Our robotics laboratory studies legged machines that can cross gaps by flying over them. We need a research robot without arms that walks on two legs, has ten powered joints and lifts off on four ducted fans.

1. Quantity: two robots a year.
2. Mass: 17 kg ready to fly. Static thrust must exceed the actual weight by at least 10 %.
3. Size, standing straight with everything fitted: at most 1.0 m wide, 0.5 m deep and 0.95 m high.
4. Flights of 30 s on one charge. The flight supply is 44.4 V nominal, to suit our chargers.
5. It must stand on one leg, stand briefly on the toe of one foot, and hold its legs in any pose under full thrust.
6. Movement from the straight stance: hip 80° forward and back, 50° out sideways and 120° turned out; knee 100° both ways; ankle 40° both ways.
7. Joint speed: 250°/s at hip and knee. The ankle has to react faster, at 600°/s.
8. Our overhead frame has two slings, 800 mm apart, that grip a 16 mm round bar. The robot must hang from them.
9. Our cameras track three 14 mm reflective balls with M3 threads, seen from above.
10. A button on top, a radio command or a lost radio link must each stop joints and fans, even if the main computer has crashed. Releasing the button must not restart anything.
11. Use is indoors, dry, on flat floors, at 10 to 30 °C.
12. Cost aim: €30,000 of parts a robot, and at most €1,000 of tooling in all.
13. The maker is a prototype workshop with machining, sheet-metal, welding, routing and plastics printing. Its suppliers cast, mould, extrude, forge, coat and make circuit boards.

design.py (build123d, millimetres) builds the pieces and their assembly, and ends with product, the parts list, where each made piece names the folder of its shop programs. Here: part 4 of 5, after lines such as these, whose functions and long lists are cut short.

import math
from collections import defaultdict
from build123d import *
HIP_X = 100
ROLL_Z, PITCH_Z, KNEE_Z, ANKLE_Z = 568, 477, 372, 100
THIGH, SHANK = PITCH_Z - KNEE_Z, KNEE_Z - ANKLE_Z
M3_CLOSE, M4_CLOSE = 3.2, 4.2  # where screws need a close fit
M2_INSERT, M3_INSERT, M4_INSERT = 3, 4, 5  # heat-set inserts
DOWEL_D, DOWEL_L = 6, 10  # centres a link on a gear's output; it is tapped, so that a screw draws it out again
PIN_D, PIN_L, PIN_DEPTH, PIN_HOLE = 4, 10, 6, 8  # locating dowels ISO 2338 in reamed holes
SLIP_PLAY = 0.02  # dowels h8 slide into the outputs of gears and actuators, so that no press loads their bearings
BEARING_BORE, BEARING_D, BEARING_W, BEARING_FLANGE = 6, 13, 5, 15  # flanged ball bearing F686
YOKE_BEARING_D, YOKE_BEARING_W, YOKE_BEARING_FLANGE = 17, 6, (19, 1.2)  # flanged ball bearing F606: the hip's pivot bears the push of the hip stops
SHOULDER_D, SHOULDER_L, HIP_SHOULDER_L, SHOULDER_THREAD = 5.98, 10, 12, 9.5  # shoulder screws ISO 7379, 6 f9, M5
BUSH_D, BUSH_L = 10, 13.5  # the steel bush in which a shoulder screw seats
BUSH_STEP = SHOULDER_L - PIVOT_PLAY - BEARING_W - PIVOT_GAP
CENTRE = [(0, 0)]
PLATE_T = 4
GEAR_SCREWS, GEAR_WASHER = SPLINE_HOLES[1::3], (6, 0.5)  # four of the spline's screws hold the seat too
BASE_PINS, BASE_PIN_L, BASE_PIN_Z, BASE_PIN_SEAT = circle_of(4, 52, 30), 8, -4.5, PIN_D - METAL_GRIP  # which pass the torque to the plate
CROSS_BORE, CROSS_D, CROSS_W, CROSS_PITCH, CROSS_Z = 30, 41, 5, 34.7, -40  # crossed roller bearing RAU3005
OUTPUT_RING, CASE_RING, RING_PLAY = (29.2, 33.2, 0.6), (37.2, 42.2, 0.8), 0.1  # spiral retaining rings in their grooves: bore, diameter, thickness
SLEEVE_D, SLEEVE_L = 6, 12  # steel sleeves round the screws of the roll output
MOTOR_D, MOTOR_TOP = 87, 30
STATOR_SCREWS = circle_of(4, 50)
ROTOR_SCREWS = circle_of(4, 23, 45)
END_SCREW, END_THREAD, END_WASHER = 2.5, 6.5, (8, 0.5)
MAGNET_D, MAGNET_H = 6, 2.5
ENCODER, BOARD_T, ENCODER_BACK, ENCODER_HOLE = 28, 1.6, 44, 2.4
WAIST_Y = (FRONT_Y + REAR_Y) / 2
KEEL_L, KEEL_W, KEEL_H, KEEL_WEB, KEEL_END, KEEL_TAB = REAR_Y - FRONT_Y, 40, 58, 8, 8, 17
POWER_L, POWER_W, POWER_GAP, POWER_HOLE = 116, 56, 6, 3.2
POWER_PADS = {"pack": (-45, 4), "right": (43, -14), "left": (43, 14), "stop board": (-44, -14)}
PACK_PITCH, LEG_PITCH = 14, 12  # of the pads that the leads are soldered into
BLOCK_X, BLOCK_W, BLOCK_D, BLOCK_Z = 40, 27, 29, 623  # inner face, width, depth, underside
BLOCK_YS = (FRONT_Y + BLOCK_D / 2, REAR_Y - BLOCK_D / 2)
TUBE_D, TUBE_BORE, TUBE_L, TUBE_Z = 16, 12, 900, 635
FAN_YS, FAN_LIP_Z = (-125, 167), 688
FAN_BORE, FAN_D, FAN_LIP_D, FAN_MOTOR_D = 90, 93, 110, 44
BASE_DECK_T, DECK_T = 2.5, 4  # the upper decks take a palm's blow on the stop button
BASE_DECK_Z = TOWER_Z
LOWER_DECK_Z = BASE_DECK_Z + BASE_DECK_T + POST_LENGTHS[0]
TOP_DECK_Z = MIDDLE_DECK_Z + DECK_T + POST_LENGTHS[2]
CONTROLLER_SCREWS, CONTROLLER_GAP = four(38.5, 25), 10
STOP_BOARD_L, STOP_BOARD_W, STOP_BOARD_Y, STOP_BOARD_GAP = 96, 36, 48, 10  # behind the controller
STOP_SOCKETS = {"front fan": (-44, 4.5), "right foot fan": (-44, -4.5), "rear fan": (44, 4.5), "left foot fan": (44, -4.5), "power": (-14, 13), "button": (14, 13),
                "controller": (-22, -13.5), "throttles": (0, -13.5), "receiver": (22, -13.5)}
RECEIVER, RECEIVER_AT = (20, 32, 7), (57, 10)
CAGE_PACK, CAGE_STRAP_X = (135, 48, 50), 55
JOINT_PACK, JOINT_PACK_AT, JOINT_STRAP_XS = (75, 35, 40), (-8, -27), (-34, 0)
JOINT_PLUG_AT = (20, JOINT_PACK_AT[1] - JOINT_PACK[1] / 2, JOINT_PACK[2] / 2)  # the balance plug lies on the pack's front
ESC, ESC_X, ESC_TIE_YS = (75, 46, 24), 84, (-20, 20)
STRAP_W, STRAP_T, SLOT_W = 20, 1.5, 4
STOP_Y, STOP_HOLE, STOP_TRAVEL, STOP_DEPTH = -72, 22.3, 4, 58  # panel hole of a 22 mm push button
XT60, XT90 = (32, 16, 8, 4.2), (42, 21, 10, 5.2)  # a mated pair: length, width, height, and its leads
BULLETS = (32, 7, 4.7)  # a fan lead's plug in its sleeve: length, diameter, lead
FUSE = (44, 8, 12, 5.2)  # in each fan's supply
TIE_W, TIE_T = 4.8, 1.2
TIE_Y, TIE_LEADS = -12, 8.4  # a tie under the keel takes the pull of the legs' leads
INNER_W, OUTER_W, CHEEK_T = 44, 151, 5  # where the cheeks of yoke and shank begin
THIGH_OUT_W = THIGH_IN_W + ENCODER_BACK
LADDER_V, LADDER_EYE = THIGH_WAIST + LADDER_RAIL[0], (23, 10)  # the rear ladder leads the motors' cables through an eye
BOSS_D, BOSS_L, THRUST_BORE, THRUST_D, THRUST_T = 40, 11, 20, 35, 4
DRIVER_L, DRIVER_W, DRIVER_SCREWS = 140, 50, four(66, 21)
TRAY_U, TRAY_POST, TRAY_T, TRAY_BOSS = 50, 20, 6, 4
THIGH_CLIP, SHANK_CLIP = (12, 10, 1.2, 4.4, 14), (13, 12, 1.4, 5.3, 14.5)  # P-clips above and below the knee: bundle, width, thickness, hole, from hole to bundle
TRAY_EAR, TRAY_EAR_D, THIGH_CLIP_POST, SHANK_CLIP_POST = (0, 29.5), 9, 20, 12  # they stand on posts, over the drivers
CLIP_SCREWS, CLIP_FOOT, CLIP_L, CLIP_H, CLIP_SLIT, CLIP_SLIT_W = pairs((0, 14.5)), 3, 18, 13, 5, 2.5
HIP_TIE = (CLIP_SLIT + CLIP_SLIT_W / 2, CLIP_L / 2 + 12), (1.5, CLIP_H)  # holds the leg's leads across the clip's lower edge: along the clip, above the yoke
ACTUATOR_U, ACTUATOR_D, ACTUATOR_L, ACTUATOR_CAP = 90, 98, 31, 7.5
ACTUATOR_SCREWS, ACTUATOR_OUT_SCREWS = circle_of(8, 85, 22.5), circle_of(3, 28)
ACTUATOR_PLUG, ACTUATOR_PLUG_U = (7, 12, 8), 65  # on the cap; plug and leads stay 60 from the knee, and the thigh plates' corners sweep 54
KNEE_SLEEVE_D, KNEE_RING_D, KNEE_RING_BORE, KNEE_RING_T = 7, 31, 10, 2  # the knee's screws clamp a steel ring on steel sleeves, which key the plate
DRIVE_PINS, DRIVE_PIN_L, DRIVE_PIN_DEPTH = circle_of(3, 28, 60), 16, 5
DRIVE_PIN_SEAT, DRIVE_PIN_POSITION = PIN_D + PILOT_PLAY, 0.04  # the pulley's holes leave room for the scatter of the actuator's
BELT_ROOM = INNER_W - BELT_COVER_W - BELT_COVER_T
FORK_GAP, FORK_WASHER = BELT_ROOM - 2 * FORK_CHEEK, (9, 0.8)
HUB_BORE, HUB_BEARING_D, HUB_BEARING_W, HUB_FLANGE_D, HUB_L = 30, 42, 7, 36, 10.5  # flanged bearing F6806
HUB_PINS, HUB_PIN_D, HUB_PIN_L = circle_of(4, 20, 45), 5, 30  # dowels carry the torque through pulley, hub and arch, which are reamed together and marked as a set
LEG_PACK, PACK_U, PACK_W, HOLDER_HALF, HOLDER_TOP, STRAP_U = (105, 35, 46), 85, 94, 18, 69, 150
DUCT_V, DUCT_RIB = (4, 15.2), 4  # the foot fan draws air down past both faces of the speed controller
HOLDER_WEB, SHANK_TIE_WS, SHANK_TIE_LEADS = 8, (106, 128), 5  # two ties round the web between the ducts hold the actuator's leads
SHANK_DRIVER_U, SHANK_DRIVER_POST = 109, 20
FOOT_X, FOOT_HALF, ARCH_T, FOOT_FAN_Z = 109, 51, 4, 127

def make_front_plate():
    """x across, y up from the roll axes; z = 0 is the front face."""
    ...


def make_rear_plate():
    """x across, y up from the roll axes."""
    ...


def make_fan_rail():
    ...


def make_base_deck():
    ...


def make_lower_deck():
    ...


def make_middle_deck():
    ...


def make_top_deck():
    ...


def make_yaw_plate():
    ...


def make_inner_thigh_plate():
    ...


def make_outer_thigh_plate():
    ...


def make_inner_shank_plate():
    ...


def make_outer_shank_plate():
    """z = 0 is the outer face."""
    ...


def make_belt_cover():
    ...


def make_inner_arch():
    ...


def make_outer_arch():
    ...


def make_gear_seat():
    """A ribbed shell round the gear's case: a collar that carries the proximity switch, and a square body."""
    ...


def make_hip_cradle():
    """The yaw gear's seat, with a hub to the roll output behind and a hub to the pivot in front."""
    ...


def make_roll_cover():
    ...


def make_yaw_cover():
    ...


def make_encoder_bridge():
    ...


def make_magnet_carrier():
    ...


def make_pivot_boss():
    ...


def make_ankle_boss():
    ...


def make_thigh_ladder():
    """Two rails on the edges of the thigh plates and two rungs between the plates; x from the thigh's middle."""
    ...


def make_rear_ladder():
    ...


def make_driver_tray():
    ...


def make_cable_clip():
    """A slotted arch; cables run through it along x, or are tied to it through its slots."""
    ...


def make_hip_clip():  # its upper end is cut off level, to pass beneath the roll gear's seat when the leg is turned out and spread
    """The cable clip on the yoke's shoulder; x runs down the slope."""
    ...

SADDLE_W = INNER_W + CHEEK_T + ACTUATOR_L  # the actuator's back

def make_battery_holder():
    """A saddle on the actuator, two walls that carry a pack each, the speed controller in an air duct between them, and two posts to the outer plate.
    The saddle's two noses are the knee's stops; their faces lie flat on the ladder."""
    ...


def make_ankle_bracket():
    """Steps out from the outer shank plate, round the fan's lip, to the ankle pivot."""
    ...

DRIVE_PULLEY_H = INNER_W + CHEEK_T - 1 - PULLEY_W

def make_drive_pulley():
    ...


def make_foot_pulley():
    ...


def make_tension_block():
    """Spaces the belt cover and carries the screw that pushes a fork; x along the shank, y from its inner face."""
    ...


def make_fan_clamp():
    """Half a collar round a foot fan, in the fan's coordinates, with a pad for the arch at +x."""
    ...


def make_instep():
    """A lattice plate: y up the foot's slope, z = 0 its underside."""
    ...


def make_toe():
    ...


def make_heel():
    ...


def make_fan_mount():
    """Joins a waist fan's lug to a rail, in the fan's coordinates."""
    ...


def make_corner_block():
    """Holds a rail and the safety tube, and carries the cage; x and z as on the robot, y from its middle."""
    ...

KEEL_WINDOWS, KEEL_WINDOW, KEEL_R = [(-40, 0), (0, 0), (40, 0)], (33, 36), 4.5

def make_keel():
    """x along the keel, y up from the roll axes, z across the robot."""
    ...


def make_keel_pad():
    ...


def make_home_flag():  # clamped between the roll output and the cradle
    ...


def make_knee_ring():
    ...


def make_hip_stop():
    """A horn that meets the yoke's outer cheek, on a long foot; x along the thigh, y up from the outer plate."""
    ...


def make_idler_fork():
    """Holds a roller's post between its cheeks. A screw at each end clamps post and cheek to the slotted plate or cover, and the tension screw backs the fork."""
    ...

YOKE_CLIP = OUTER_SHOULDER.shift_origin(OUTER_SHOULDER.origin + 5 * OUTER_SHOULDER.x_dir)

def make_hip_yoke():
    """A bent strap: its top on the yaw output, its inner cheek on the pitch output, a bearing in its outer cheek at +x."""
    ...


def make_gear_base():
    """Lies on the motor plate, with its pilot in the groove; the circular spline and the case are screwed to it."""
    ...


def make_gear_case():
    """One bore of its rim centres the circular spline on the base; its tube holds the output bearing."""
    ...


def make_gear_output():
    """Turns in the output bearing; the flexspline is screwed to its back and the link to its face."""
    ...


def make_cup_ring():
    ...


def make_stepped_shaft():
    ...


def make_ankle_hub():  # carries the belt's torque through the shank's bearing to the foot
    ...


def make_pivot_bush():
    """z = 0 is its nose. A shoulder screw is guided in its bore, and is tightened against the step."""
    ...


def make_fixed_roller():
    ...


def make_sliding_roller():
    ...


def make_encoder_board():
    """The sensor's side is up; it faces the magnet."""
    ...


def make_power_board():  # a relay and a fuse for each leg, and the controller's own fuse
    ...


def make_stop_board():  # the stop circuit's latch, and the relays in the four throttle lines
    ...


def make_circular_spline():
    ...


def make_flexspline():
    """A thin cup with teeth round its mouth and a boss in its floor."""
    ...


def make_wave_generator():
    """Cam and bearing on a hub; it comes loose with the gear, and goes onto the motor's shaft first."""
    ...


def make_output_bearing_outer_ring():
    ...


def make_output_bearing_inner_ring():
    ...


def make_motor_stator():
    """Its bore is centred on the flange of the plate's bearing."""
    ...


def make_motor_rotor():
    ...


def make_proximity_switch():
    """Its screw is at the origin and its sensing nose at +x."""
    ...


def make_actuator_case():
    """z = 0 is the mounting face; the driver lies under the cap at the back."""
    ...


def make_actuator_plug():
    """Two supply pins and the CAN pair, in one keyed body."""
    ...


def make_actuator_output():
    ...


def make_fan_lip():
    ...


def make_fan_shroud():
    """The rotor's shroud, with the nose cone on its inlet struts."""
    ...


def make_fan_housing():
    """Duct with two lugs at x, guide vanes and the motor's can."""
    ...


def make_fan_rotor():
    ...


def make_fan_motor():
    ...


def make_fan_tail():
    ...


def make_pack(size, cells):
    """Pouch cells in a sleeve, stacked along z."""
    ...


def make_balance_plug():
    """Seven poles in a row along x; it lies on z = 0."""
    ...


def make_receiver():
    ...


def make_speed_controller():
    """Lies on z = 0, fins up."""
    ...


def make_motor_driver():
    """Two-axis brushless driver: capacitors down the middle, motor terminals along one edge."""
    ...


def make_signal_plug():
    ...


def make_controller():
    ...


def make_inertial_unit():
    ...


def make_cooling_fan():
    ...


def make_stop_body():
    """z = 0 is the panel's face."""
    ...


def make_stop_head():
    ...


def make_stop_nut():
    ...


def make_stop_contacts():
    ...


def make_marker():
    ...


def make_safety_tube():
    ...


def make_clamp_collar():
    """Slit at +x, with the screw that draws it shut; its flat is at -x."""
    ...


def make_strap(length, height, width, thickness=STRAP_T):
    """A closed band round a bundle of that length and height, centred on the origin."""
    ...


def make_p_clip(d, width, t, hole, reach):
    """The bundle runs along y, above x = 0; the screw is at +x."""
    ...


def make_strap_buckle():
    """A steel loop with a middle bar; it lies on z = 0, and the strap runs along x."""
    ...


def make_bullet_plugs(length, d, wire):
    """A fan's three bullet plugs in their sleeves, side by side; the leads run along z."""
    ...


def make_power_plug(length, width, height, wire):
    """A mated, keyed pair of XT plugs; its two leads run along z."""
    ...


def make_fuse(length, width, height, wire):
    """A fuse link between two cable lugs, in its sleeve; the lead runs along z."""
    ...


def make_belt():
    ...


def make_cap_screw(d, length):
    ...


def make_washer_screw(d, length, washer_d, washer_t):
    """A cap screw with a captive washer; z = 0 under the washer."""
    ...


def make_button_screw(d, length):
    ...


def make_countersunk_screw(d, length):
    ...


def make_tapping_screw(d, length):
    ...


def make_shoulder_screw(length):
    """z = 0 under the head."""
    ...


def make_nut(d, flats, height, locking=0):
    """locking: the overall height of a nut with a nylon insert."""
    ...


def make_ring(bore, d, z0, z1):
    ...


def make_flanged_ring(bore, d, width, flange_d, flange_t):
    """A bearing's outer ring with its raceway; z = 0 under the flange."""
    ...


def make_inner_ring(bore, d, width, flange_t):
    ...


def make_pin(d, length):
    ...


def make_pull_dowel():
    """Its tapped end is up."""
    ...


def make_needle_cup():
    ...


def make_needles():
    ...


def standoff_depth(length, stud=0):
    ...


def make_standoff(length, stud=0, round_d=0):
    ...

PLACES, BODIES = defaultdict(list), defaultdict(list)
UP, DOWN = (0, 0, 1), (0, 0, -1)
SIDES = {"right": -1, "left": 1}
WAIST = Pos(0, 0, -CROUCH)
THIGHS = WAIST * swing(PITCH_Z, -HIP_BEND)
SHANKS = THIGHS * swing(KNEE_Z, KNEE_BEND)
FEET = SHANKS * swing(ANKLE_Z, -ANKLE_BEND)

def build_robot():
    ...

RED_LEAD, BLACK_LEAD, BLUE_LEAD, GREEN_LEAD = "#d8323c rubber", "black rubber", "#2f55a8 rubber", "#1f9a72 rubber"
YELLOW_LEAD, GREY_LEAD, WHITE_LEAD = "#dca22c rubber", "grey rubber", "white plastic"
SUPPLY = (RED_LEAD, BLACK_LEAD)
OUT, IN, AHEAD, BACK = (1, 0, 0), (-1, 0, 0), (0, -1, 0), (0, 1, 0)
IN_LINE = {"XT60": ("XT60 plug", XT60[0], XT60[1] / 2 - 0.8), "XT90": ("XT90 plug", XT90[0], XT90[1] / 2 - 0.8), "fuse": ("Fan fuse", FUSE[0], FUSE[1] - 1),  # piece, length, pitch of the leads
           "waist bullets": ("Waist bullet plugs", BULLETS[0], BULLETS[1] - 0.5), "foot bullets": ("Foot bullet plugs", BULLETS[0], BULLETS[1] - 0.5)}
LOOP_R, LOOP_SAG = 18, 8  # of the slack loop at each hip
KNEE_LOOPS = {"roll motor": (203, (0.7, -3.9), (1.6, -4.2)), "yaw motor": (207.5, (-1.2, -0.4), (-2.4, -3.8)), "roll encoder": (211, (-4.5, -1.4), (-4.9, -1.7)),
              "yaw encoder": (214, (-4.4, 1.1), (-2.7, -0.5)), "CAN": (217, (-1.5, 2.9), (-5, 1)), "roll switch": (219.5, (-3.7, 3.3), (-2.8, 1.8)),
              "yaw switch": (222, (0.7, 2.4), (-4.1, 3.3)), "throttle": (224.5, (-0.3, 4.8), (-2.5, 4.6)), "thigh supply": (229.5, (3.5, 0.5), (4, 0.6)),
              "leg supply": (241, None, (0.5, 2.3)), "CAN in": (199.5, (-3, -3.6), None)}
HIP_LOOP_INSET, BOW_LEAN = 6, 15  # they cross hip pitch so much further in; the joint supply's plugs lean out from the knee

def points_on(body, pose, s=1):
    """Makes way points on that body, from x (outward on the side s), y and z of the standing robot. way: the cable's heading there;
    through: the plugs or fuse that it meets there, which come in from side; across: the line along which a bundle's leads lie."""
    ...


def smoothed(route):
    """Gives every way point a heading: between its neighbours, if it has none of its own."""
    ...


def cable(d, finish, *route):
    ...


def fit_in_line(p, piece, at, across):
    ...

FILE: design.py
def bundle(d, finishes, across, *route, ends=None):
    """Leads side by side, first along across. They spread to ends at both ends, and to the pitch of each pair of plugs, in which they meet the next ones;
    a fuse lies in the first lead. If the route ends in plugs, the beginnings of the next leads are returned."""
    across, runs, route = Vector(across), [[] for _ in finishes], smoothed(route)
    for p in route:
        if p["across"]:
            across = p["across"] * math.copysign(1, across.dot(p["across"]))
        across = (across - p["way"] * across.dot(p["way"])).normalized()
        piece, length, pitch = IN_LINE.get(p["through"], (None, 0, ends if ends and (p is route[0] or p is route[-1]) else d + 0.2))
        spots = [p["at"] + across * pitch * (k - (len(finishes) - 1) / 2) for k in range(len(finishes))]
        for run, finish, spot in zip(runs, finishes, spots):
            into, middle, out = ({**p, "at": spot + p["way"] * j * length / 2} for j in (-1, 0, 1))
            if not piece:
                run.append(middle)
            elif p["through"] == "fuse" and run is not runs[0]:
                run += [into, out]
            else:
                cable(d, finish, *run, into, middle)
                run[:] = middle, out
        if piece:
            fit_in_line(p, piece, spots[0] if p["through"] == "fuse" else p["at"], across)
    if route[-1]["through"]:
        return runs
    for run, finish in zip(runs, finishes):
        cable(d, finish, *run)


def power_pad(name):
    """Where leads are soldered to the power board."""
    u, v = POWER_PADS[name]
    return -KEEL_WEB / 2 - POWER_GAP - BOARD_T, WAIST_Y - u, ROLL_Z + v


def stop_socket(name):
    """Where a lead leaves its plug on the stop board."""
    x, y = STOP_SOCKETS[name]
    return x, WAIST_Y + STOP_BOARD_Y + y, BASE_DECK_Z + BASE_DECK_T + STOP_BOARD_GAP + BOARD_T + 6

def lay_leg_harness(side, s):
    robot, waist = points_on("waist", WAIST), points_on("waist", WAIST, s)
    cradle, yoke = points_on(side + " cradle", WAIST, s), points_on(side + " yoke", WAIST, s)
    thigh, shank, foot = points_on(side + " thigh", THIGHS, s), points_on(side + " shank", SHANKS, s), points_on(side + " foot", FEET, s)

    def yaw_loop(along, lift, across=None):
        """A lead's way down beside the cradle, round a slack loop, and from the front into the tie on the yoke, where it lies at along and lift.
        The loop unrolls as the leg turns out, and passes beneath the roll gear, its seat and the rear plate"""
        middle, spot = (YOKE_CLIP.from_local_coords((a, 0, b)) + (HIP_X, 0, PITCH_Z) for a, b in (((CLIP_L / 2 + HIP_TIE[0][1]) / 2, sum(HIP_TIE[1]) / 2), (along, lift)))
        x, _, z = spot - middle
        return [cradle(159 - x, 46 + z, 572, DOWN), cradle(170 - x, 40 + z, 538 - LOOP_SAG, (0.6, -0.2, -0.75)), yoke(middle.X + LOOP_R, x - 6 - LOOP_R, spot.Z - LOOP_SAG, (-1, -0.15, 0)),
                *(yoke(spot.X, y, spot.Z, BACK, across=across) for y in (-6, 6))]

    def through_clip(on, sizes, foot, y, z, spot):
        """A lead's way down through a P-clip that stands on the level foot, with its middle at y and z."""
        return [on(foot + sizes[2] + sizes[0] / 2 + spot[1], y + spot[0], z + j * sizes[1] / 2, DOWN, across=OUT) for j in (1, -1)]

    def thigh_clip(lead):
        return through_clip(thigh, THIGH_CLIP, THIGH_OUT_W + PLATE_T + TRAY_POST + TRAY_T + THIGH_CLIP_POST, TRAY_EAR[1] - THIGH_CLIP[4], PITCH_Z - TRAY_U, KNEE_LOOPS[lead][1])

    def shank_clip(lead):
        u, v = DRIVER_SCREWS[0]
        return through_clip(shank, SHANK_CLIP, OUTER_W + CHEEK_T + SHANK_DRIVER_POST + BOARD_T + SHANK_CLIP_POST, v + SHANK_CLIP[4], KNEE_Z - SHANK_DRIVER_U - u, KNEE_LOOPS[lead][2])

    def hip_axis(lead, way=None):
        return thigh(KNEE_LOOPS[lead][0] - HIP_LOOP_INSET, 0, PITCH_Z, way, across=OUT)

    def over_knee(lead):
        return [*thigh_clip(lead), thigh(KNEE_LOOPS[lead][0], 0, KNEE_Z, across=OUT), *shank_clip(lead)]

    def down_leg(lead):
        return [hip_axis(lead), *over_knee(lead)]

    def knee_plugs(lead):
        """A pair of plugs in the joint supply's bow, with its lower end on the knee's axis."""
        out, up = math.sin(math.radians(BOW_LEAN)), math.cos(math.radians(BOW_LEAN))
        return thigh(KNEE_LOOPS[lead][0] + out * XT60[0] / 2, 0, KNEE_Z + up * XT60[0] / 2, (-out, 0, -up), "XT60", OUT)

    def eye(z):
        return thigh(THIGH_OUT_W, LADDER_V + 4, PITCH_Z - THIGH / 2 + z, OUT)

    def to_actuator(u):
        """A lead's way in through the outer shank plate's window and both ties on the battery holder, at u, to the actuator's plug."""
        return [shank(OUTER_W + 2, 0, KNEE_Z - u + 4, IN), *(shank(w, 0, KNEE_Z - u, IN) for w in SHANK_TIE_WS[::-1]), shank(SADDLE_W + ACTUATOR_CAP + ACTUATOR_PLUG[2], 0, KNEE_Z - u + 1, IN)]

    # joint supply: power board, tie under the keel, a loop under the waist, along the cradle, the yoke's tie, a wide loop over both axes, the shank's clip and driver; from there to the thigh's driver and the ankle
    x, y, z = power_pad(side)
    tied = ROLL_Z - KEEL_H / 2 - TIE_LEADS / 2 + s * 2.1
    bundle(4, SUPPLY, AHEAD, robot(x, y, z, IN), robot(-28 - 3 * s, y - 2, z - 16, DOWN), robot(-27 - 2 * s, y + 10, 526), robot(-14, 12 + 2 * s, tied - 7), *(robot(0, TIE_Y + j * 5, tied, AHEAD, across=OUT) for j in (1, -1)),
           waist(6, -42, 522), waist(18, -58, 502), waist(35, -64, 507), waist(60, -64, 529, (1, 0, 0.45), "XT60"), waist(102, -64, 528), waist(134, -60, 527), cradle(152, -38, 550), cradle(154, -8, 575),
           cradle(156, 26, 590, BACK), *yaw_loop(11.2, 5.7, tuple(YOKE_CLIP.z_dir)), yoke(202, 31, 502, (0.85, -0.15, -0.5), "XT60"),
           hip_axis("leg supply", (0, -0.5, -1)), knee_plugs("leg supply"), *shank_clip("leg supply"),
           shank(206, 1, 298), shank(222, 25, 280), shank(213, 60, 260), shank(188, 56, 257), shank(183, 24, 257, AHEAD, across=UP), ends=LEG_PITCH)
    bundle(3.5, SUPPLY, UP, thigh(176, 24, 435, BACK), thigh(176, 52, 437), thigh(176, 58, 462), thigh(186, 22, 465), *over_knee("thigh supply"),
           shank(208, 7, 303), shank(212, 38, 298, BACK, "XT60"), shank(199, 72, 286), shank(182, 62, 271), shank(183, 24, 269, AHEAD, across=UP))
    bundle(3.5, SUPPLY, UP, shank(187.6, 18, 263, OUT), shank(204, 8, 262), shank(205, -20, 266), shank(189, -40, 286, (-0.5, -0.1, 0.86), "XT60"), shank(171, -34, 310), shank(166, -14, 310),
           *({**p, "across": Vector(BACK)} for p in to_actuator(HOLDER_TOP - 1.9)))

    # motor leads
    cable(4, BLACK_LEAD, thigh(98, 29, PITCH_Z, BACK), thigh(97.5, 41, 474), thigh(104, 47, 458), thigh(120, 44, 436), eye(4.5), thigh(158, 43, 436), thigh(174, 40, 460), thigh(176, 24, 469, AHEAD))
    cable(4, BLACK_LEAD, thigh(98, 27, 382.5, (0, 0.93, 0.36)), thigh(98, 39, 390), thigh(106, 44, 404), thigh(120, 43, 416), eye(-4.5), thigh(156, 41, 421), thigh(172, 35, 417), thigh(191, 30, 401), thigh(191, 31, 389), thigh(186, 30, 381), thigh(176, 24, 377, (-0.7, -0.7, 0)))
    cable(4, BLACK_LEAD, waist(HIP_X, 98, 597, UP), waist(HIP_X, 98, 617, UP), waist(113, 93, 630), waist(133, 82, 620), cradle(154, 58, 598), *yaw_loop(15.4, 7.8),
          yoke(188, 27, 497), *down_leg("roll motor"), shank(197, 0, 304), shank(204, 16, 277), shank(192, 51, 289), shank(183, 24, 314, AHEAD))
    cable(4, BLACK_LEAD, cradle(129, 0, 595, OUT), cradle(148, 0, 595, OUT), cradle(163, 20, 594, BACK), *yaw_loop(15.4, 3.6), yoke(175, 25, 506), *down_leg("yaw motor"),
          shank(191, -2, 280), shank(192, 0, 228), shank(205, 16, 188), shank(193, 48, 200), shank(183, 24, 224, AHEAD))

    # encoders: flat cables on the thigh, round ones from the hip
    for z, way, plug in ((PITCH_Z, -1, 454), (KNEE_Z, 1, 416)):
        gate = PITCH_Z - TRAY_U - way * 5
        bundle(1.2, [WHITE_LEAD] * 6, BACK, thigh(132, 0, z + way * 14, (0, 0, way)), thigh(131.5, 0, z + way * 28), thigh(138, 0, gate - way * 5), thigh(149, -11, gate, (0.3, -1, 0), across=UP),
               thigh(153, -28, gate, (0.2, -1, 0), across=UP), thigh(174, -36, (2 * gate + plug) / 3 + 2), thigh(193, -32, plug + 3), thigh(182.6, -19, plug, (-1, 0.4, 0)))
    cable(2.5, BLACK_LEAD, waist(HIP_X, 133.5, 583, (0, 0.8, 0.6)), waist(106, 146, 592), waist(132, 138, 600), waist(146, 100, 606), cradle(158, 60, 594), *yaw_loop(19, 2.9),
          yoke(182, 23, 504), *down_leg("roll encoder"), shank(205, -6, 301), shank(189.6, -19, 282, IN))
    cable(2.5, BLACK_LEAD, cradle(115, 0, 630.5, (0.6, 0, 0.8)), cradle(128, 0, 638), cradle(149, 4, 630), cradle(158, 30, 604), *yaw_loop(19, 5.6),
          yoke(178, 21, 510), *down_leg("yaw encoder"), shank(194, -12, 272), shank(203, -19, 248), shank(189.6, -19, 234, IN))

    # home switches
    cable(2, GREY_LEAD, thigh(77, -9, 510, OUT), thigh(86, -13, 516), thigh(88, -40, 516), thigh(86, -50, 490), thigh(100, -52, 450), thigh(150, -46, 440), thigh(168, -34, 440), thigh(176, -23.5, 440, BACK))
    cable(2, GREY_LEAD, thigh(77, -9, 339, OUT), thigh(85, -14, 338), thigh(86, -28, 346), thigh(87, -39, 362), thigh(94, -44, 380), thigh(103, -44, 404), thigh(148, -42, 424), thigh(168, -33, 423), thigh(176, -23.5, 419, BACK))
    cable(2, GREY_LEAD, waist(HIP_X + 9, 77, 601, BACK), waist(116, 85, 603), waist(128, 70, 610), waist(148, 56, 600), *yaw_loop(11, 11.4),
          yoke(173, 17, 517), *down_leg("roll switch"), shank(206, -24, 307), shank(193, -34, 303), shank(183, -23.5, 300, BACK))
    cable(2, GREY_LEAD, cradle(133, -9, 574, UP), cradle(140, -9, 583), cradle(149, 4, 586), cradle(152, 34, 582), *yaw_loop(13.4, 11.4),
          yoke(183, 19, 513), *down_leg("yaw switch"), shank(208, -20, 277), shank(196, -39, 250), shank(183, -23.5, 246, BACK))
    cable(2, GREY_LEAD, shank(169, 0, 150, UP), shank(175, 0, 155), shank(184, -10, 164), shank(188, -26, 188), shank(186, -34, 212), shank(183, -23.5, 222, BACK))

    # CAN, from the controller down the leg; the foot fan's throttle, from the stop board straight to its speed controller
    cable(2.5, YELLOW_LEAD, waist(41, 20, 690, OUT), waist(72, 20, 688), waist(118, 24, 656), waist(150, 34, 616), *yaw_loop(19, 8.3),
          yoke(187, 18, 495), hip_axis("CAN in"), *thigh_clip("CAN in"), thigh(187, 3, 398), thigh(190, -8, 378), thigh(176.6, -10, 367, IN))
    cable(2.5, YELLOW_LEAD, thigh(176.6, -10, 487, OUT), thigh(190, -6, 478), thigh(188, 4, 451), *over_knee("CAN"), shank(198, -12, 270), shank(198, -9, 216), shank(183.6, -10, 203, IN))
    cable(2, YELLOW_LEAD, shank(181, -14, 321, AHEAD), shank(179, -32, 319), shank(170, -34, 316), shank(164, -28, 315), shank(165, -8, 314), *to_actuator(HOLDER_TOP - 4))
    cable(2, WHITE_LEAD, robot(*stop_socket(side + " foot fan"), UP), waist(54, 60, 700), waist(78, 52, 686), waist(120, 38, 652), waist(150, 42, 612), *yaw_loop(15.8, 11.4),
          yoke(192, 17, 511), *down_leg("throttle"), shank(211, -27, 293), shank(202, -46, 272), shank(172, -38, 264), shank(162, -12, 259), shank(140, -2, 258, IN))
    bundle(1.2, SUPPLY, UP, thigh(86, 20, 424.5, BACK), thigh(87, 37, 424.5), thigh(100, 42, 424.5), eye(0), thigh(158, 39, 425), thigh(174, 35, 420), thigh(176, 24, 419, AHEAD))

    # foot fan: two packs on their plugs, in series through the fuse; speed controller, and three leads round the ankle
    top, fuse_z = KNEE_Z - PACK_U, 206
    for j, finish in ((-1, RED_LEAD), (1, BLACK_LEAD)):
        leads = bundle(5, SUPPLY[::-1], BACK, shank(119, j * 35, top, UP), shank(134, j * 37, top + 13, OUT), shank(149, j * 42, 268, DOWN, "XT90", BACK, (0, j, 0)))[::j]
        cable(5, finish, *leads[0], shank(146, j * 32, 232), shank(146, j * 18, 230), shank(146.5, j * 10, 244), shank(140, j * 9, 256, (-0.8, 0, 0.6)))
        cable(5, RED_LEAD, *leads[1], shank(147, j * 45, 222), shank(146, j * FUSE[0] / 2, fuse_z, (0, -j, 0)), shank(146, 0, fuse_z))
        bundle(1.2, (RED_LEAD, BLACK_LEAD, BLACK_LEAD, BLACK_LEAD), BACK, shank(102, j * 45, top, UP), shank(110, j * 45, top + 11, OUT), shank(PACK_W + LEG_PACK[2] / 2 + 11, j * 45, top + 4, DOWN))
    fuse = shank(146, 0, fuse_z, BACK, across=OUT, side=AHEAD)
    fit_in_line(fuse, "Fan fuse", fuse["at"], fuse["across"])
    bundle(4, (BLACK_LEAD, RED_LEAD, BLACK_LEAD), BACK, shank(140, 0, 238, OUT), shank(158, 0, 235), shank(167, 0, 215), shank(168.5, 0, 185, DOWN), shank(168.5, 0, 167, DOWN), shank(190, 0, 146),
           shank(203, 0, 110, DOWN, "foot bullets"), foot(192, 0, 68), foot(162, 0, 48), foot(FOOT_X + FAN_MOTOR_D / 2, 0, 42, IN))


def lay_waist_harness():
    waist, turned_round = points_on("waist", WAIST), points_on("waist", WAIST * Pos(0, 2 * WAIST_Y, 0) * Rot(0, 0, 180))
    esc_x, esc_front, esc_rear = ESC_X + ESC[2] / 2 - 3, WAIST_Y - ESC[0] / 2, WAIST_Y + ESC[0] / 2

    # waist fans: pack, plugs and fuse, speed controller, three leads
    bundle(5, SUPPLY, UP, waist(CAGE_PACK[0] / 2, -6, 800, OUT), waist(116, -18, 789, (0.9, -0.15, -0.4), "XT90"), waist(154, -6, 774, BACK), waist(150, 40, 772), waist(158, 52, 750),
           waist(168, 12, 740, AHEAD, "fuse"), waist(170, -28, 735),
           waist(138, -52, 733, (-0.92, -0.38, 0.1), "XT90"), waist(100, -54, 738), waist(esc_x, esc_front, 740, BACK))
    bundle(5, SUPPLY, BACK, waist(-CAGE_PACK[0] / 2, 40, 804, IN), waist(-100, 42, 784, (-0.7, 0, -0.7), "fuse", side=IN), waist(-124, 58, 738, (0, 0.5, -0.86), "XT90"), waist(-114, 90, 714), waist(-98, 90, 734),
           waist(-esc_x, esc_rear, 740, AHEAD))
    for on, fan in ((waist, FAN_YS[0]), (turned_round, 2 * WAIST_Y - FAN_YS[1])):
        bundle(4.5, (BLACK_LEAD, BLUE_LEAD, BLACK_LEAD), OUT, on(-esc_x, esc_front, 748, AHEAD), on(-104, -44, 740), on(-104, -62, 716), on(-78, -72, 689, (0.85, -0.05, -0.5), "waist bullets", side=IN), on(-46, -70, 673), on(-24, -69, 640),
               on(-10, -73, 610), on(0, fan + FAN_MOTOR_D / 2, 600, AHEAD))

    cable(2, WHITE_LEAD, waist(-esc_x - 8, esc_front, 732, AHEAD), waist(-120, -26, 728), waist(-136, -4, 716), waist(-112, 14, 694), waist(-72, 52, 696), waist(-52, 68, 702), waist(*stop_socket("front fan"), DOWN))
    cable(2, WHITE_LEAD, waist(esc_x + 8, esc_rear, 732, BACK), waist(106, 72, 724), waist(90, 88, 706), waist(60, 88, 702), waist(48, 76, 701), waist(*stop_socket("rear fan"), DOWN))

    # joint pack to the power board, and on to the stop board
    bundle(5, SUPPLY, UP, waist(JOINT_PACK_AT[0] + JOINT_PACK[0] / 2, -7, 738, OUT), waist(56, -20, 738), waist(62, -46, 735), waist(27, -59, 724, (-0.9, 0, -0.35), "XT90"),
           waist(-18, -42, 694, (-0.55, 0.45, -0.7), "XT90", (0.63, 0.77, 0)), waist(-32, -25, 662), waist(-31, 6, 634), waist(-36, 48, 614), waist(-36, 65, 590), waist(*power_pad("pack"), OUT, across=BACK), ends=PACK_PITCH)
    x, y, z = Vector(JOINT_PLUG_AT) + (4, WAIST_Y - 2, LOWER_DECK_Z + DECK_T)
    end = JOINT_PACK_AT[0] + JOINT_PACK[0] / 2
    bundle(1.2, (RED_LEAD, BLACK_LEAD, BLACK_LEAD, BLACK_LEAD), UP, waist(end, y + 8, z, OUT), waist(end + 6, y + 4, z, AHEAD), waist(x, y, z, IN))
    x, y, z = power_pad("stop board")
    cable(3.5, BLACK_LEAD, waist(x - 7, y, z, IN), waist(-40, y + 10, z + 10), waist(-34, 82, 606), waist(-20, 66, 654), waist(-18, 68, 672), waist(-15, 82, 678.5, BACK), waist(-14, 99, 688), waist(-14, 92, 705), waist(*stop_socket("power"), DOWN))

    # stop button, controller and receiver, to the stop board; the receiver's serial link and aerial; the inertial unit
    x, y, z = stop_socket("button")
    for k, finish in ((-1, GREEN_LEAD), (1, RED_LEAD)):
        cable(2.5, finish, waist(6 * k, WAIST_Y + STOP_Y - 4, TOP_DECK_Z + DECK_T - STOP_DEPTH, DOWN), waist(2 - 2 * k, -69, 738), waist(8 - 2 * k, -60, 700), waist(12 - 1.5 * k, -30, 696),
              waist(x - 1.5 * k, 40, 704), waist(x - 1.5 * k, y - 12, 706), waist(x - 1.25 * k, y, z, DOWN))
    controller = BASE_DECK_Z + BASE_DECK_T + CONTROLLER_GAP
    for name in ("controller", "throttles"):
        x, y, z = stop_socket(name)
        bundle(1.2, [GREY_LEAD] * {"controller": 3, "throttles": 5}[name], OUT, waist(x, y, z, UP), waist(x, y - 4.5, z + 5, AHEAD), waist(x, WAIST_Y + 25, controller + BOARD_T + 8, DOWN))
    x, y, z = RECEIVER_AT[0], WAIST_Y + RECEIVER_AT[1] + RECEIVER[1] / 2 - 6, BASE_DECK_Z + BASE_DECK_T + RECEIVER[2] / 2
    cable(2, GREY_LEAD, waist(x + 3, y, z, BACK), waist(x + 3, y + 12, z + 4), waist(x - 4, y + 15, 698), waist(32, y + 15, 704), waist(*stop_socket("receiver"), DOWN))
    cable(2, GREY_LEAD, waist(x - 3, y, z, BACK), waist(x - 3, y + 12, z + 3), waist(x - 6, y + 10, 694), waist(44, y - 8, 701), waist(37, WAIST_Y + 5, controller + BOARD_T + 8, DOWN))
    cable(1.2, BLACK_LEAD, waist(x, y + 6 - RECEIVER[1], z, AHEAD), waist(x + 12, y - 36, z + 6), waist(x + 40, y - 38, z + 22, OUT))
    cable(3, GREY_LEAD, waist(0, WAIST_Y, 617, UP), waist(8, 22, 650), waist(12, 20, controller, UP))

    # the safety cord, wound round the tube and tied to the corner block; it ends short of the sling, 400 from the middle
    lay, radius = 96, TUBE_D / 2 + 3
    coil = [waist(-98 - lay * k / 4, BLOCK_YS[0] - radius * math.cos(k * math.pi / 2), TUBE_Z + radius * math.sin(k * math.pi / 2),
                  (-lay / (2 * math.pi), radius * math.sin(k * math.pi / 2), radius * math.cos(k * math.pi / 2))) for k in range(11)]
    cable(5, BLACK_LEAD, waist(-BLOCK_X - BLOCK_W, BLOCK_YS[0] - 11, 627, IN), *coil)


def lay_harness():
    for side, s in SIDES.items():
        lay_leg_harness(side, s)
    lay_waist_harness()

# ================================================================ the product

CARBON = ("phenolic laminate", "#2b2c2d plastic")
WHITE, BLACK, NYLON = ("ABS", "#ecebdc plastic"), ("ABS", "#1c1d1f plastic"), ("PA12", "#ecebe4 plastic")
MACHINED, SHEET, STEEL = ("aluminium 6061-T6", "aluminium"), ("aluminium 5052-H32", "aluminium"), ("stainless steel 303", "steel")
ANODISED = ("aluminium 6061-T6", "black anodised aluminium")
RED = "#b81f33 paint"
GEAR = "strain wave reducer, cup component set size 17, 50 to 1, 16 N m, with a short hub, bored 5 with a flat"
OUTPUT_BEARING = "crossed roller bearing RAU3005, 30 x 41 x 5, static 2.14 kN"
MOTOR = "brushless outrunner motor U8 Lite, 150 KV, 24 V 30 A, 1.83 N m"
ACTUATOR = "servo actuator A80-9, planetary 9 to 1, with driver and encoder, 24 V 12 A, 9 N m"
FAN = "brushless motor with ducted fan 90 mm, metal, 12 blades, 48 V 90 A, 50 N"
DRIVER = "two-axis brushless motor driver ODrive 3.6 with signal plugs, 12 to 56 V, 60 A"
LEG_BATTERY = "lithium polymer battery pack 22.2 V 2200 mAh 75C, with balance lead"
JOINT_BATTERY = "lithium polymer battery pack 22.2 V 1300 mAh 75C, with balance lead"
BUCKLED_STRAP = "hook-and-loop battery strap 20 x 400 with steel buckle"
BULLET_PLUGS = "three bullet plug pairs 6 mm, 120 A, in shrink sleeves"
STOP_BUTTON = "emergency stop button 22 mm, 40 mm head, twist release, 1 NC, solder tabs"
NEEDLE_BEARING = "drawn cup needle bearing HK0609, 6 x 10 x 9"
SMALL_BEARING, HUB_BEARING = "flanged ball bearing F686, 6 x 13 x 5", "flanged ball bearing F6806, 30 x 42 x 7"
YOKE_BEARING = "flanged ball bearing F606, 6 x 17 x 6"


def copies(name, piece):
    return [place * piece for place in PLACES[name]]


def made(folder, material, finish):
    return {"folder": folder, "material": material, "finish": finish}


def thread(male, d, pitch, at, z0, z1):
    return {"male": male, "d": d, "pitch": pitch, "from": [*at, z0], "to": [*at, z1]}


def tapped(d, at, z0, z1):
    return [thread(False, d, {3: 0.5, 4: 0.7}[d], p, z0, z1) for p in at]


def unit(name, material, finish, grams, threads=()):
    return {"bought": name, "material": material, "finish": finish, "grams": grams, **({"threads": threads} if threads else {})}


def band(*data):
    return {**unit(*data), "flexible": True}


def standoff_threads(length, stud=0):
    depth = standoff_depth(length, stud)
    return tapped(3, CENTRE, length, length - depth) + ([thread(True, 3, 0.5, (0, 0), 0, -stud)] if stud else tapped(3, CENTRE, 0, depth))


def standoff(length, stud=0):
    kind = "male-female" if stud else "female-female"
    return unit(f"hexagon standoff M3 x {length}, {kind}, 5.5 across flats, brass", "brass", "brass", round(0.2 * length, 1), standoff_threads(length, stud))


def shoulder_screw(length):
    return unit(f"shoulder screw 6 x {length}, M5, ISO 7379", "stainless steel", "steel", round(3.8 + 0.22 * length, 1), [thread(True, 5, 0.8, (0, 0), -length - 2.4, -length - SHOULDER_THREAD)])


def drive_pulley_tolerances():
    """The three dowel holes, from the face for the actuator and from each other."""
    pins = [[x, y, DRIVE_PULLEY_H - DRIVE_PIN_DEPTH] for x, y in DRIVE_PINS]
    return {"datums": [[0, 12, DRIVE_PULLEY_H], *pins[:2]], "features": [{"at": at, "size": "H7", "position": DRIVE_PIN_POSITION} for at in pins]}


def legs(joints, sides=SIDES):
    """The same joint values for the legs named."""
    return {f"{side} {joint}": value for side in sides for joint, value in joints.items()}


def fans(degrees):
    return {name + " fan": degrees for name in ("front", "rear", "right foot", "left foot")}


if __name__ == "__main__":
    build_robot()
    lay_harness()
    assembly = Compound(children=[
        *copies("Front plate", make_front_plate()),  # Front plate
        *copies("Rear plate", make_rear_plate()),  # Rear plate
        *copies("Fan rail", make_fan_rail()),  # Fan rail
        *copies("Base deck", make_base_deck()),  # Base deck
        *copies("Lower deck", make_lower_deck()),  # Lower deck
        *copies("Middle deck", make_middle_deck()),  # Middle deck
        *copies("Top deck", make_top_deck()),  # Top deck
        *copies("Yaw plate", make_yaw_plate()),  # Yaw plate
        *copies("Inner thigh plate", make_inner_thigh_plate()),  # Inner thigh plate
        *copies("Outer thigh plate", make_outer_thigh_plate()),  # Outer thigh plate
        *copies("Inner shank plate", make_inner_shank_plate()),  # Inner shank plate
        *copies("Outer shank plate", make_outer_shank_plate()),  # Outer shank plate
        *copies("Belt cover", make_belt_cover()),  # Belt cover
        *copies("Inner arch", make_inner_arch()),  # Inner arch
        *copies("Outer arch", make_outer_arch()),  # Outer arch
        *copies("Gear seat", make_gear_seat()),  # Gear seat
        *copies("Hip cradle", make_hip_cradle()),  # Hip cradle
        *copies("Roll cover", make_roll_cover()),  # Roll cover
        *copies("Yaw cover", make_yaw_cover()),  # Yaw cover
        *copies("Encoder bridge", make_encoder_bridge()),  # Encoder bridge
        *copies("Magnet carrier", make_magnet_carrier()),  # Magnet carrier
        *copies("Hip boss", make_pivot_boss()),  # Hip boss
        *copies("Knee boss", make_pivot_boss()),  # Knee boss
        *copies("Ankle boss", make_ankle_boss()),  # Ankle boss
        *copies("Thigh ladder", make_thigh_ladder()),  # Thigh ladder
        *copies("Rear ladder", make_rear_ladder()),  # Rear ladder
        *copies("Driver tray", make_driver_tray()),  # Driver tray
        *copies("Cable clip", make_cable_clip()),  # Cable clip
        *copies("Hip clip", make_hip_clip()),  # Hip clip
        *copies("Battery holder", make_battery_holder()),  # Battery holder
        *copies("Ankle bracket", make_ankle_bracket()),  # Ankle bracket
        *copies("Drive pulley", make_drive_pulley()),  # Drive pulley
        *copies("Foot pulley", make_foot_pulley()),  # Foot pulley
        *copies("Right tension block", make_tension_block()),  # Right tension block
        *copies("Left tension block", make_tension_block()),  # Left tension block
        *copies("Idler fork", make_idler_fork()),  # Idler fork
        *copies("Fan clamp", make_fan_clamp()),  # Fan clamp
        *copies("Instep", make_instep()),  # Instep
        *copies("Toe", make_toe()),  # Toe
        *copies("Heel", make_heel()),  # Heel
        *copies("Fan mount", make_fan_mount()),  # Fan mount
        *copies("Corner block", make_corner_block()),  # Corner block
        *copies("Keel", make_keel()),  # Keel
        *copies("Keel pad", make_keel_pad()),  # Keel pad
        *copies("Home flag", make_home_flag()),  # Home flag
        *copies("Knee ring", make_knee_ring()),  # Knee ring
        *copies("Hip stop", make_hip_stop()),  # Hip stop
        *copies("Hip yoke", make_hip_yoke()),  # Hip yoke
        *copies("Gear base", make_gear_base()),  # Gear base
        *copies("Gear case", make_gear_case()),  # Gear case
        *copies("Gear output", make_gear_output()),  # Gear output
        *copies("Cup ring", make_cup_ring()),  # Cup ring
        *copies("Stepped shaft", make_stepped_shaft()),  # Stepped shaft
        *copies("Ankle hub", make_ankle_hub()),  # Ankle hub
        *copies("Pivot bush", make_pivot_bush()),  # Pivot bush
        *copies("Fixed roller", make_fixed_roller()),  # Fixed roller
        *copies("Sliding roller", make_sliding_roller()),  # Sliding roller
        *copies("Encoder board", make_encoder_board()),  # Encoder board
        *copies("Power board", make_power_board()),  # Power board
        *copies("Stop board", make_stop_board()),  # Stop board
        *copies("Circular spline", make_circular_spline()),  # Circular spline
        *copies("Flexspline", make_flexspline()),  # Flexspline
        *copies("Wave generator", make_wave_generator()),  # Wave generator
        *copies("Output bearing outer ring", make_output_bearing_outer_ring()),  # Output bearing outer ring
        *copies("Output bearing inner ring", make_output_bearing_inner_ring()),  # Output bearing inner ring
        *copies("Output retaining ring", make_ring(*OUTPUT_RING[:2], CROSS_Z - OUTPUT_RING[2], CROSS_Z)),  # Output retaining ring
        *copies("Case retaining ring", make_ring(*CASE_RING[:2], CROSS_Z + CROSS_W, CROSS_Z + CROSS_W + CASE_RING[2])),  # Case retaining ring
        *copies("Motor stator", make_motor_stator()),  # Motor stator
        *copies("Motor rotor", make_motor_rotor()),  # Motor rotor
        *copies("Encoder magnet", make_pin(MAGNET_D, MAGNET_H)),  # Encoder magnet
        *copies("Proximity switch", make_proximity_switch()),  # Proximity switch
        *copies("Actuator case", make_actuator_case()),  # Actuator case
        *copies("Actuator output", make_actuator_output()),  # Actuator output
        *copies("Actuator plug", make_actuator_plug()),  # Actuator plug
        *copies("Toothed belt", make_belt()),  # Toothed belt
        *copies("Fan housing", make_fan_housing()),  # Fan housing
        *copies("Fan shroud", make_fan_shroud()),  # Fan shroud
        *copies("Fan lip", make_fan_lip()),  # Fan lip
        *copies("Fan rotor", make_fan_rotor()),  # Fan rotor
        *copies("Fan motor", make_fan_motor()),  # Fan motor
        *copies("Fan tail", make_fan_tail()),  # Fan tail
        *copies("Speed controller", make_speed_controller()),  # Speed controller
        *copies("Cooling fan", make_cooling_fan()),  # Cooling fan
        *copies("Motor driver", make_motor_driver()),  # Motor driver
        *copies("Signal plug", make_signal_plug()),  # Signal plug
        *copies("Controller", make_controller()),  # Controller
        *copies("Inertial unit", make_inertial_unit()),  # Inertial unit
        *copies("Radio receiver", make_receiver()),  # Radio receiver
        *copies("Leg pack", make_pack(LEG_PACK, 6)),  # Leg pack
        *copies("Leg balance plug", make_balance_plug()),  # Leg balance plug
        *copies("Cage pack", make_pack(CAGE_PACK, 1)),  # Cage pack
        *copies("Joint pack", make_pack(JOINT_PACK, 1)),  # Joint pack
        *copies("Joint balance plug", make_balance_plug()),  # Joint balance plug

        *copies("Leg strap", make_strap(2 * (HOLDER_HALF + LEG_PACK[1]), LEG_PACK[2], STRAP_W)),  # Leg strap
        *copies("Strap buckle", make_strap_buckle()),  # Strap buckle
        *copies("Cage strap", make_strap(2 * CAGE_PACK[1], CAGE_PACK[2] + DECK_T, STRAP_W)),  # Cage strap
        *copies("Joint pack strap", make_strap(JOINT_PACK[1], JOINT_PACK[2] + DECK_T, STRAP_W)),  # Joint pack strap
        *copies("Cable tie", make_strap(ESC[2], ESC[1] + DECK_T, TIE_W, TIE_T)),  # Cable tie
        *copies("Lead tie", make_strap(KEEL_WEB, (KEEL_H - KEEL_WINDOW[1]) / 2 + TIE_LEADS, TIE_W, TIE_T)),  # Lead tie
        *copies("Hip tie", make_strap(*(b - a for a, b in HIP_TIE), TIE_W, TIE_T)),  # Hip tie
        *copies("Shank tie", make_strap(HOLDER_WEB + SHANK_TIE_LEADS, 2 * DUCT_V[0], TIE_W, TIE_T)),  # Shank tie
        *copies("Receiver tie", make_strap(RECEIVER[0], RECEIVER[2] + BASE_DECK_T, TIE_W, TIE_T)),  # Receiver tie
        *copies("Thigh lead clip", make_p_clip(*THIGH_CLIP)),  # Thigh lead clip
        *copies("Shank lead clip", make_p_clip(*SHANK_CLIP)),  # Shank lead clip
        *copies("Fan fuse", make_fuse(*FUSE)),  # Fan fuse
        *copies("Stop button body", make_stop_body()),  # Stop button body
        *copies("Stop button head", make_stop_head()),  # Stop button head
        *copies("Stop button nut", make_stop_nut()),  # Stop button nut
        *copies("Stop button contacts", make_stop_contacts()),  # Stop button contacts
        *copies("Marker", make_marker()),  # Marker
        *copies("Safety tube", make_safety_tube()),  # Safety tube
        *copies("Clamp collar", make_clamp_collar()),  # Clamp collar
        *copies("XT60 plug", make_power_plug(*XT60)),  # XT60 plug
        *copies("XT90 plug", make_power_plug(*XT90)),  # XT90 plug
        *copies("Waist bullet plugs", make_bullet_plugs(*BULLETS)),  # Waist bullet plugs
        *copies("Foot bullet plugs", make_bullet_plugs(*BULLETS)),  # Foot bullet plugs
        *copies("Flanged bearing outer ring", make_flanged_ring(8.3, BEARING_D, BEARING_W, BEARING_FLANGE, 1)),  # Flanged bearing outer ring
        *copies("Flanged bearing inner ring", make_inner_ring(BEARING_BORE, 8.2, BEARING_W, 1)),  # Flanged bearing inner ring
        *copies("Yoke bearing outer ring", make_flanged_ring(11.1, YOKE_BEARING_D, YOKE_BEARING_W, *YOKE_BEARING_FLANGE)),  # Yoke bearing outer ring
        *copies("Yoke bearing inner ring", make_inner_ring(BEARING_BORE, 11, YOKE_BEARING_W, YOKE_BEARING_FLANGE[1])),  # Yoke bearing inner ring
        *copies("Hub bearing outer ring", make_flanged_ring(34.6, HUB_BEARING_D, HUB_BEARING_W, 45, 1.5)),  # Hub bearing outer ring
        *copies("Hub bearing inner ring", make_inner_ring(HUB_BORE, 34.5, HUB_BEARING_W, 1.5)),  # Hub bearing inner ring
        *copies("Thrust bearing", make_ring(THRUST_BORE, THRUST_D, 0, THRUST_T)),  # Thrust bearing
        *copies("Needle bearing cup", make_needle_cup()),  # Needle bearing cup
        *copies("Needle bearing needles", make_needles()),  # Needle bearing needles
        *copies("Shoulder screw 6x10", make_shoulder_screw(SHOULDER_L)),  # Shoulder screw 6x10
        *copies("Shoulder screw 6x12", make_shoulder_screw(HIP_SHOULDER_L)),  # Shoulder screw 6x12
        *copies("Drive sleeve", make_ring(M4_CLOSE, SLEEVE_D, 0, SLEEVE_L)),  # Drive sleeve
        *copies("Knee sleeve", make_ring(M4_CLOSE, KNEE_SLEEVE_D, 0, CHEEK_T)),  # Knee sleeve
        *copies("Washer screw M2.5x6", make_washer_screw(END_SCREW, 6, *END_WASHER)),  # Washer screw M2.5x6
        *copies("Washer screw M3x8", make_washer_screw(3, 8, *FORK_WASHER)),  # Washer screw M3x8
        *copies("Washer screw M3x14", make_washer_screw(3, 14, *FORK_WASHER)),  # Washer screw M3x14
        *copies("Washer screw M3x25", make_washer_screw(3, 25, *GEAR_WASHER)),  # Washer screw M3x25
        *copies("Countersunk screw M3x10", make_countersunk_screw(3, 10)),  # Countersunk screw M3x10
        *copies("Lock nut M3", make_nut(3, 5.5, 2.4, 4)),  # Lock nut M3
        *copies("Insert M2", make_ring(2, M2_INSERT, -4, 0)),  # Insert M2
        *copies("Roller post", make_standoff(BELT_ROOM, round_d=DOWEL_D)),  # Roller post
        *copies("Fork post", make_standoff(FORK_GAP, round_d=DOWEL_D)),  # Fork post
        *copies("Dowel 6x10", make_pull_dowel()),  # Dowel 6x10
        *copies("Dowel 4x8", make_pin(PIN_D, BASE_PIN_L)),  # Dowel 4x8
        *copies("Dowel 4x10", make_pin(PIN_D, PIN_L)),  # Dowel 4x10
        *copies("Dowel 4x16", make_pin(PIN_D - SLIP_PLAY, DRIVE_PIN_L)),  # Dowel 4x16
        *copies("Dowel 5x30", make_pin(HUB_PIN_D, HUB_PIN_L)),  # Dowel 5x30
        *copies("Nut M3", make_nut(3, 5.5, 2.4)),  # Nut M3
        *copies("Nut M4", make_nut(4, 7, 3.2)),  # Nut M4
        *copies("Insert M3", make_ring(3, M3_INSERT, -4, 0)),  # Insert M3
        *copies("Insert M4", make_ring(4, M4_INSERT, -6, 0)),  # Insert M4
        *copies("Button screw M3x6", make_button_screw(3, 6)),  # Button screw M3x6
        *copies("Button screw M3x8", make_button_screw(3, 8)),  # Button screw M3x8
        *copies("Button screw M3x10", make_button_screw(3, 10)),  # Button screw M3x10
        *copies("Button screw M3x20", make_button_screw(3, 20)),  # Button screw M3x20
        *copies("Button screw M4x10", make_button_screw(4, 10)),  # Button screw M4x10
        *copies("Button screw M4x12", make_button_screw(4, 12)),  # Button screw M4x12
        *copies("Cap screw M2x8", make_cap_screw(2, 8)),  # Cap screw M2x8
        *copies("Cap screw M3x10", make_cap_screw(3, 10)),  # Cap screw M3x10
        *copies("Cap screw M3x12", make_cap_screw(3, 12)),  # Cap screw M3x12
        *copies("Cap screw M3x16", make_cap_screw(3, 16)),  # Cap screw M3x16
        *copies("Cap screw M3x20", make_cap_screw(3, 20)),  # Cap screw M3x20
        *copies("Cap screw M3x35", make_cap_screw(3, 35)),  # Cap screw M3x35
        *copies("Cap screw M4x12", make_cap_screw(4, 12)),  # Cap screw M4x12
        *copies("Cap screw M4x14", make_cap_screw(4, 14)),  # Cap screw M4x14
        *copies("Cap screw M4x16", make_cap_screw(4, 16)),  # Cap screw M4x16
        *copies("Cap screw M4x20", make_cap_screw(4, 20)),  # Cap screw M4x20
        *copies("Standoff M3x10", make_standoff(10)),  # Standoff M3x10
        *copies("Standoff M3x20", make_standoff(20)),  # Standoff M3x20
        *copies("Standoff M3x40", make_standoff(40)),  # Standoff M3x40
        *copies("Standoff M3x50", make_standoff(50)),  # Standoff M3x50
        *copies("Standoff M3x55", make_standoff(55)),  # Standoff M3x55
        *copies("Stud standoff M3x6", make_standoff(6, 6)),  # Stud standoff M3x6
        *copies("Stud standoff M3x12", make_standoff(12, 6)),  # Stud standoff M3x12
        *copies("Stud standoff M3x40", make_standoff(40, 6)),  # Stud standoff M3x40
        *copies("Tapping screw 2.2x6.5", make_tapping_screw(2.2, 6.5)),  # Tapping screw 2.2x6.5
        *copies("Tapping screw 2.2x9.5", make_tapping_screw(2.2, 9.5)),  # Tapping screw 2.2x9.5
        *copies("Tapping screw 2.2x13", make_tapping_screw(2.2, 13)),  # Tapping screw 2.2x13
        *copies("Tapping screw 2.9x9.5", make_tapping_screw(2.9, 9.5)),  # Tapping screw 2.9x9.5
        *copies("Tapping screw 2.9x13", make_tapping_screw(2.9, 13)),  # Tapping screw 2.9x13
        *copies("Tapping screw 2.9x16", make_tapping_screw(2.9, 16)),  # Tapping screw 2.9x16
        *copies("Tapping screw 2.9x19", make_tapping_screw(2.9, 19)),  # Tapping screw 2.9x19
    ])

    product = {
        "name": "Jet-HR2 flying biped robot",
        "yearly": 2,
        "pieces": {
            "Front plate": made("front_plate", *CARBON),
            "Rear plate": made("rear_plate", *CARBON),
            "Fan rail": made("fan_rail", *CARBON),
            "Base deck": made("base_deck", *CARBON),
            "Lower deck": made("lower_deck", *CARBON),
            "Middle deck": made("middle_deck", *CARBON),
            "Top deck": made("top_deck", *CARBON),
            "Yaw plate": made("yaw_plate", *CARBON),
            "Inner thigh plate": made("inner_thigh_plate", *CARBON),
            "Outer thigh plate": made("outer_thigh_plate", *CARBON),
            "Inner shank plate": made("inner_shank_plate", *CARBON),
            "Outer shank plate": made("outer_shank_plate", *CARBON),
            "Belt cover": made("belt_cover", *CARBON),
            "Inner arch": made("inner_arch", *CARBON),
            "Outer arch": made("outer_arch", *CARBON),
            "Gear seat": made("gear_seat", *BLACK),
            "Hip cradle": made("hip_cradle", *BLACK),
            "Roll cover": made("roll_cover", *WHITE),
            "Yaw cover": made("yaw_cover", *WHITE),
            "Encoder bridge": made("encoder_bridge", *BLACK),
            "Magnet carrier": made("magnet_carrier", *WHITE),
            "Hip boss": made("pivot_boss", *WHITE),
            "Knee boss": made("pivot_boss", *BLACK),
            "Ankle boss": made("ankle_boss", *WHITE),
            "Thigh ladder": made("thigh_ladder", *BLACK),
            "Rear ladder": made("rear_ladder", *BLACK),
            "Driver tray": made("driver_tray", *WHITE),
            "Cable clip": made("cable_clip", *WHITE),
            "Hip clip": made("hip_clip", *WHITE),
            "Battery holder": made("battery_holder", *WHITE),
            "Ankle bracket": made("ankle_bracket", *WHITE),
            "Drive pulley": made("drive_pulley", *NYLON),
            "Foot pulley": made("foot_pulley", *NYLON),
            "Right tension block": made("tension_block", *WHITE),
            "Left tension block": made("tension_block", *BLACK),
            "Idler fork": made("idler_fork", *ANODISED),
            "Fan clamp": made("fan_clamp", *WHITE),
            "Instep": made("instep", *WHITE),
            "Toe": made("toe", *WHITE),
            "Heel": made("heel", *WHITE),
            "Fan mount": made("fan_mount", *WHITE),
            "Corner block": made("corner_block", *BLACK),
            "Keel": made("keel", *MACHINED),
            "Keel pad": made("keel_pad", *SHEET),
            "Home flag": made("home_flag", "stainless steel 430", "steel"),
            "Knee ring": made("knee_ring", "mild steel S235", "blackened steel"),
            "Hip stop": made("hip_stop", *ANODISED),
            "Hip yoke": made("hip_yoke", *SHEET),
            "Gear base": made("gear_base", *MACHINED),
            "Gear case": made("gear_case", ANODISED[0], "black anodised"),
            "Gear output": made("gear_output", *MACHINED),
            "Cup ring": made("cup_ring", "mild steel S235", "blackened steel"),
            "Stepped shaft": made("stepped_shaft", *STEEL),
            "Ankle hub": made("ankle_hub", *MACHINED),
            "Pivot bush": {**made("pivot_bush", *STEEL), "threads": [thread(False, 5, 0.8, (0, 0), -BUSH_STEP, -BUSH_L)]},
            "Fixed roller": made("fixed_roller", *MACHINED),
            "Sliding roller": made("sliding_roller", *MACHINED),
            "Encoder board": made("encoder_board", "FR4", "green plastic"),
            "Power board": made("power_board", "FR4", "blue plastic"),
            "Stop board": made("stop_board", "FR4", "green plastic"),
            "Circular spline": unit(GEAR, "cast iron", "grey steel", 75),
            "Flexspline": unit(GEAR, "alloy steel", "bright steel", 30),
            "Wave generator": unit(GEAR, "bearing steel", "bright steel", 45),
            "Output bearing outer ring": unit(OUTPUT_BEARING, "bearing steel", "steel", 12),
            "Output bearing inner ring": unit(OUTPUT_BEARING, "bearing steel", "steel", 9),
            "Output retaining ring": band("spiral retaining ring for a shaft of 30, light, 0.6 thick", "spring steel", "blackened steel", 0.9),
            "Case retaining ring": band("spiral retaining ring for a bore of 41, light, 0.8 thick", "spring steel", "blackened steel", 1.9),
            "Motor stator": unit(MOTOR, "copper", "copper", 150, tapped(4, STATOR_SCREWS, PLATE_T, 11.5)),
            "Motor rotor": unit(MOTOR, "aluminium", "black paint", 90, tapped(3, ROTOR_SCREWS, MOTOR_TOP, 25)),
            "Encoder magnet": unit("neodymium disc magnet 6 x 2.5, magnetised across its diameter", "neodymium", "nickel", 0.5),
            "Proximity switch": unit("inductive proximity switch, flat, 27 x 10 x 6, sensing 4 mm at its nose, 5 V 10 mA, NPN open collector, three-core lead", "PBT", "#e8891c plastic", 8),
            "Actuator case": unit(ACTUATOR, "aluminium", "black paint", 400, tapped(3, ACTUATOR_SCREWS, 0, 7) + tapped(3, ACTUATOR_SCREWS, ACTUATOR_L, ACTUATOR_L - 7)),
            "Actuator output": unit(ACTUATOR, "steel", "steel", 85, tapped(4, ACTUATOR_OUT_SCREWS, -1, 7)),
            "Actuator plug": unit(ACTUATOR, "PA6", "black plastic", 2),
            "Toothed belt": {**unit("high-torque timing belt 5MGT (GT3), 5 mm pitch, 15 wide, glass cords, endless, 575 long, 115 teeth", "rubber", "black rubber", 29), "flexible": True},
            "Fan housing": unit(FAN, "aluminium", RED, 270),
            "Fan shroud": unit(FAN, "aluminium", "#e8962a paint", 55),
            "Fan lip": unit(FAN, "aluminium", RED, 18),
            "Fan rotor": unit(FAN, "aluminium", RED, 75),
            "Fan motor": unit(FAN, "aluminium", "black paint", 70),
            "Fan tail": unit(FAN, "aluminium", RED, 70),
            "Speed controller": unit("brushless speed controller with heat sink, cut-off on low voltage and on signal loss, 12 cells, 120 A", "aluminium", "black paint", 150),
            "Cooling fan": unit("axial fan 40 x 40 x 10, 24 V 1.5 W", "PBT", "black plastic", 14),
            "Motor driver": unit(DRIVER, "FR4", "#1d3a2a plastic", 105),
            "Signal plug": unit(DRIVER, "PA6", "white plastic", 4),
            "Controller": unit("STM32F4 development board with CAN and PWM outputs, 85 x 58, 24 V 3 W", "FR4", "green plastic", 50),
            "Inertial unit": unit("inertial measurement unit, six axes, 250 Hz, 5 V", "aluminium", "#e8a81c paint", 45),
            "Radio receiver": unit("radio receiver 2.4 GHz with telemetry, serial link and two potential-free switch outputs that open on signal loss, 5 V", "ABS", "black plastic", 6),
            "Leg pack": unit(LEG_BATTERY, "lithium polymer", "#b4c4c6 plastic", 350),
            "Leg balance plug": unit(LEG_BATTERY, "PA6", "white plastic", 1),
            "Cage pack": unit("lithium polymer battery pack 44.4 V 2200 mAh 75C, with balance lead", "lithium polymer", "#b3242c plastic", 700),
            "Joint pack": unit(JOINT_BATTERY, "lithium polymer", "#3a3a3c plastic", 220),
            "Joint balance plug": unit(JOINT_BATTERY, "PA6", "white plastic", 1),
            "Leg strap": band(BUCKLED_STRAP, "fabric", "black fabric", 9),
            "Strap buckle": unit(BUCKLED_STRAP, "steel", "steel", 2),
            "Cage strap": band("hook-and-loop battery strap 20 x 400", "fabric", "black fabric", 9),
            "Joint pack strap": band("hook-and-loop battery strap 20 x 200", "fabric", "#8e1622 fabric", 5),
            "Cable tie": band("cable tie 4.8 x 200", "PA6", "black plastic", 1),
            "Lead tie": band("cable tie 4.8 x 200", "PA6", "black plastic", 1),
            "Hip tie": band("cable tie 4.8 x 200", "PA6", "black plastic", 1),
            "Shank tie": band("cable tie 4.8 x 200", "PA6", "black plastic", 1),
            "Receiver tie": band("cable tie 4.8 x 200", "PA6", "black plastic", 1),
            "Thigh lead clip": unit("nylon P-clip 12 mm, 10 wide, M4, black", "PA6", "black plastic", 0.95),
            "Shank lead clip": unit("nylon P-clip 13 mm, 12 wide, M5, black", "PA6", "black plastic", 1.43),
            "Fan fuse": unit("in-line fuse, MIDI 125 A 58 V, with lugs, in a sleeve", "PA6", "black plastic", 16),
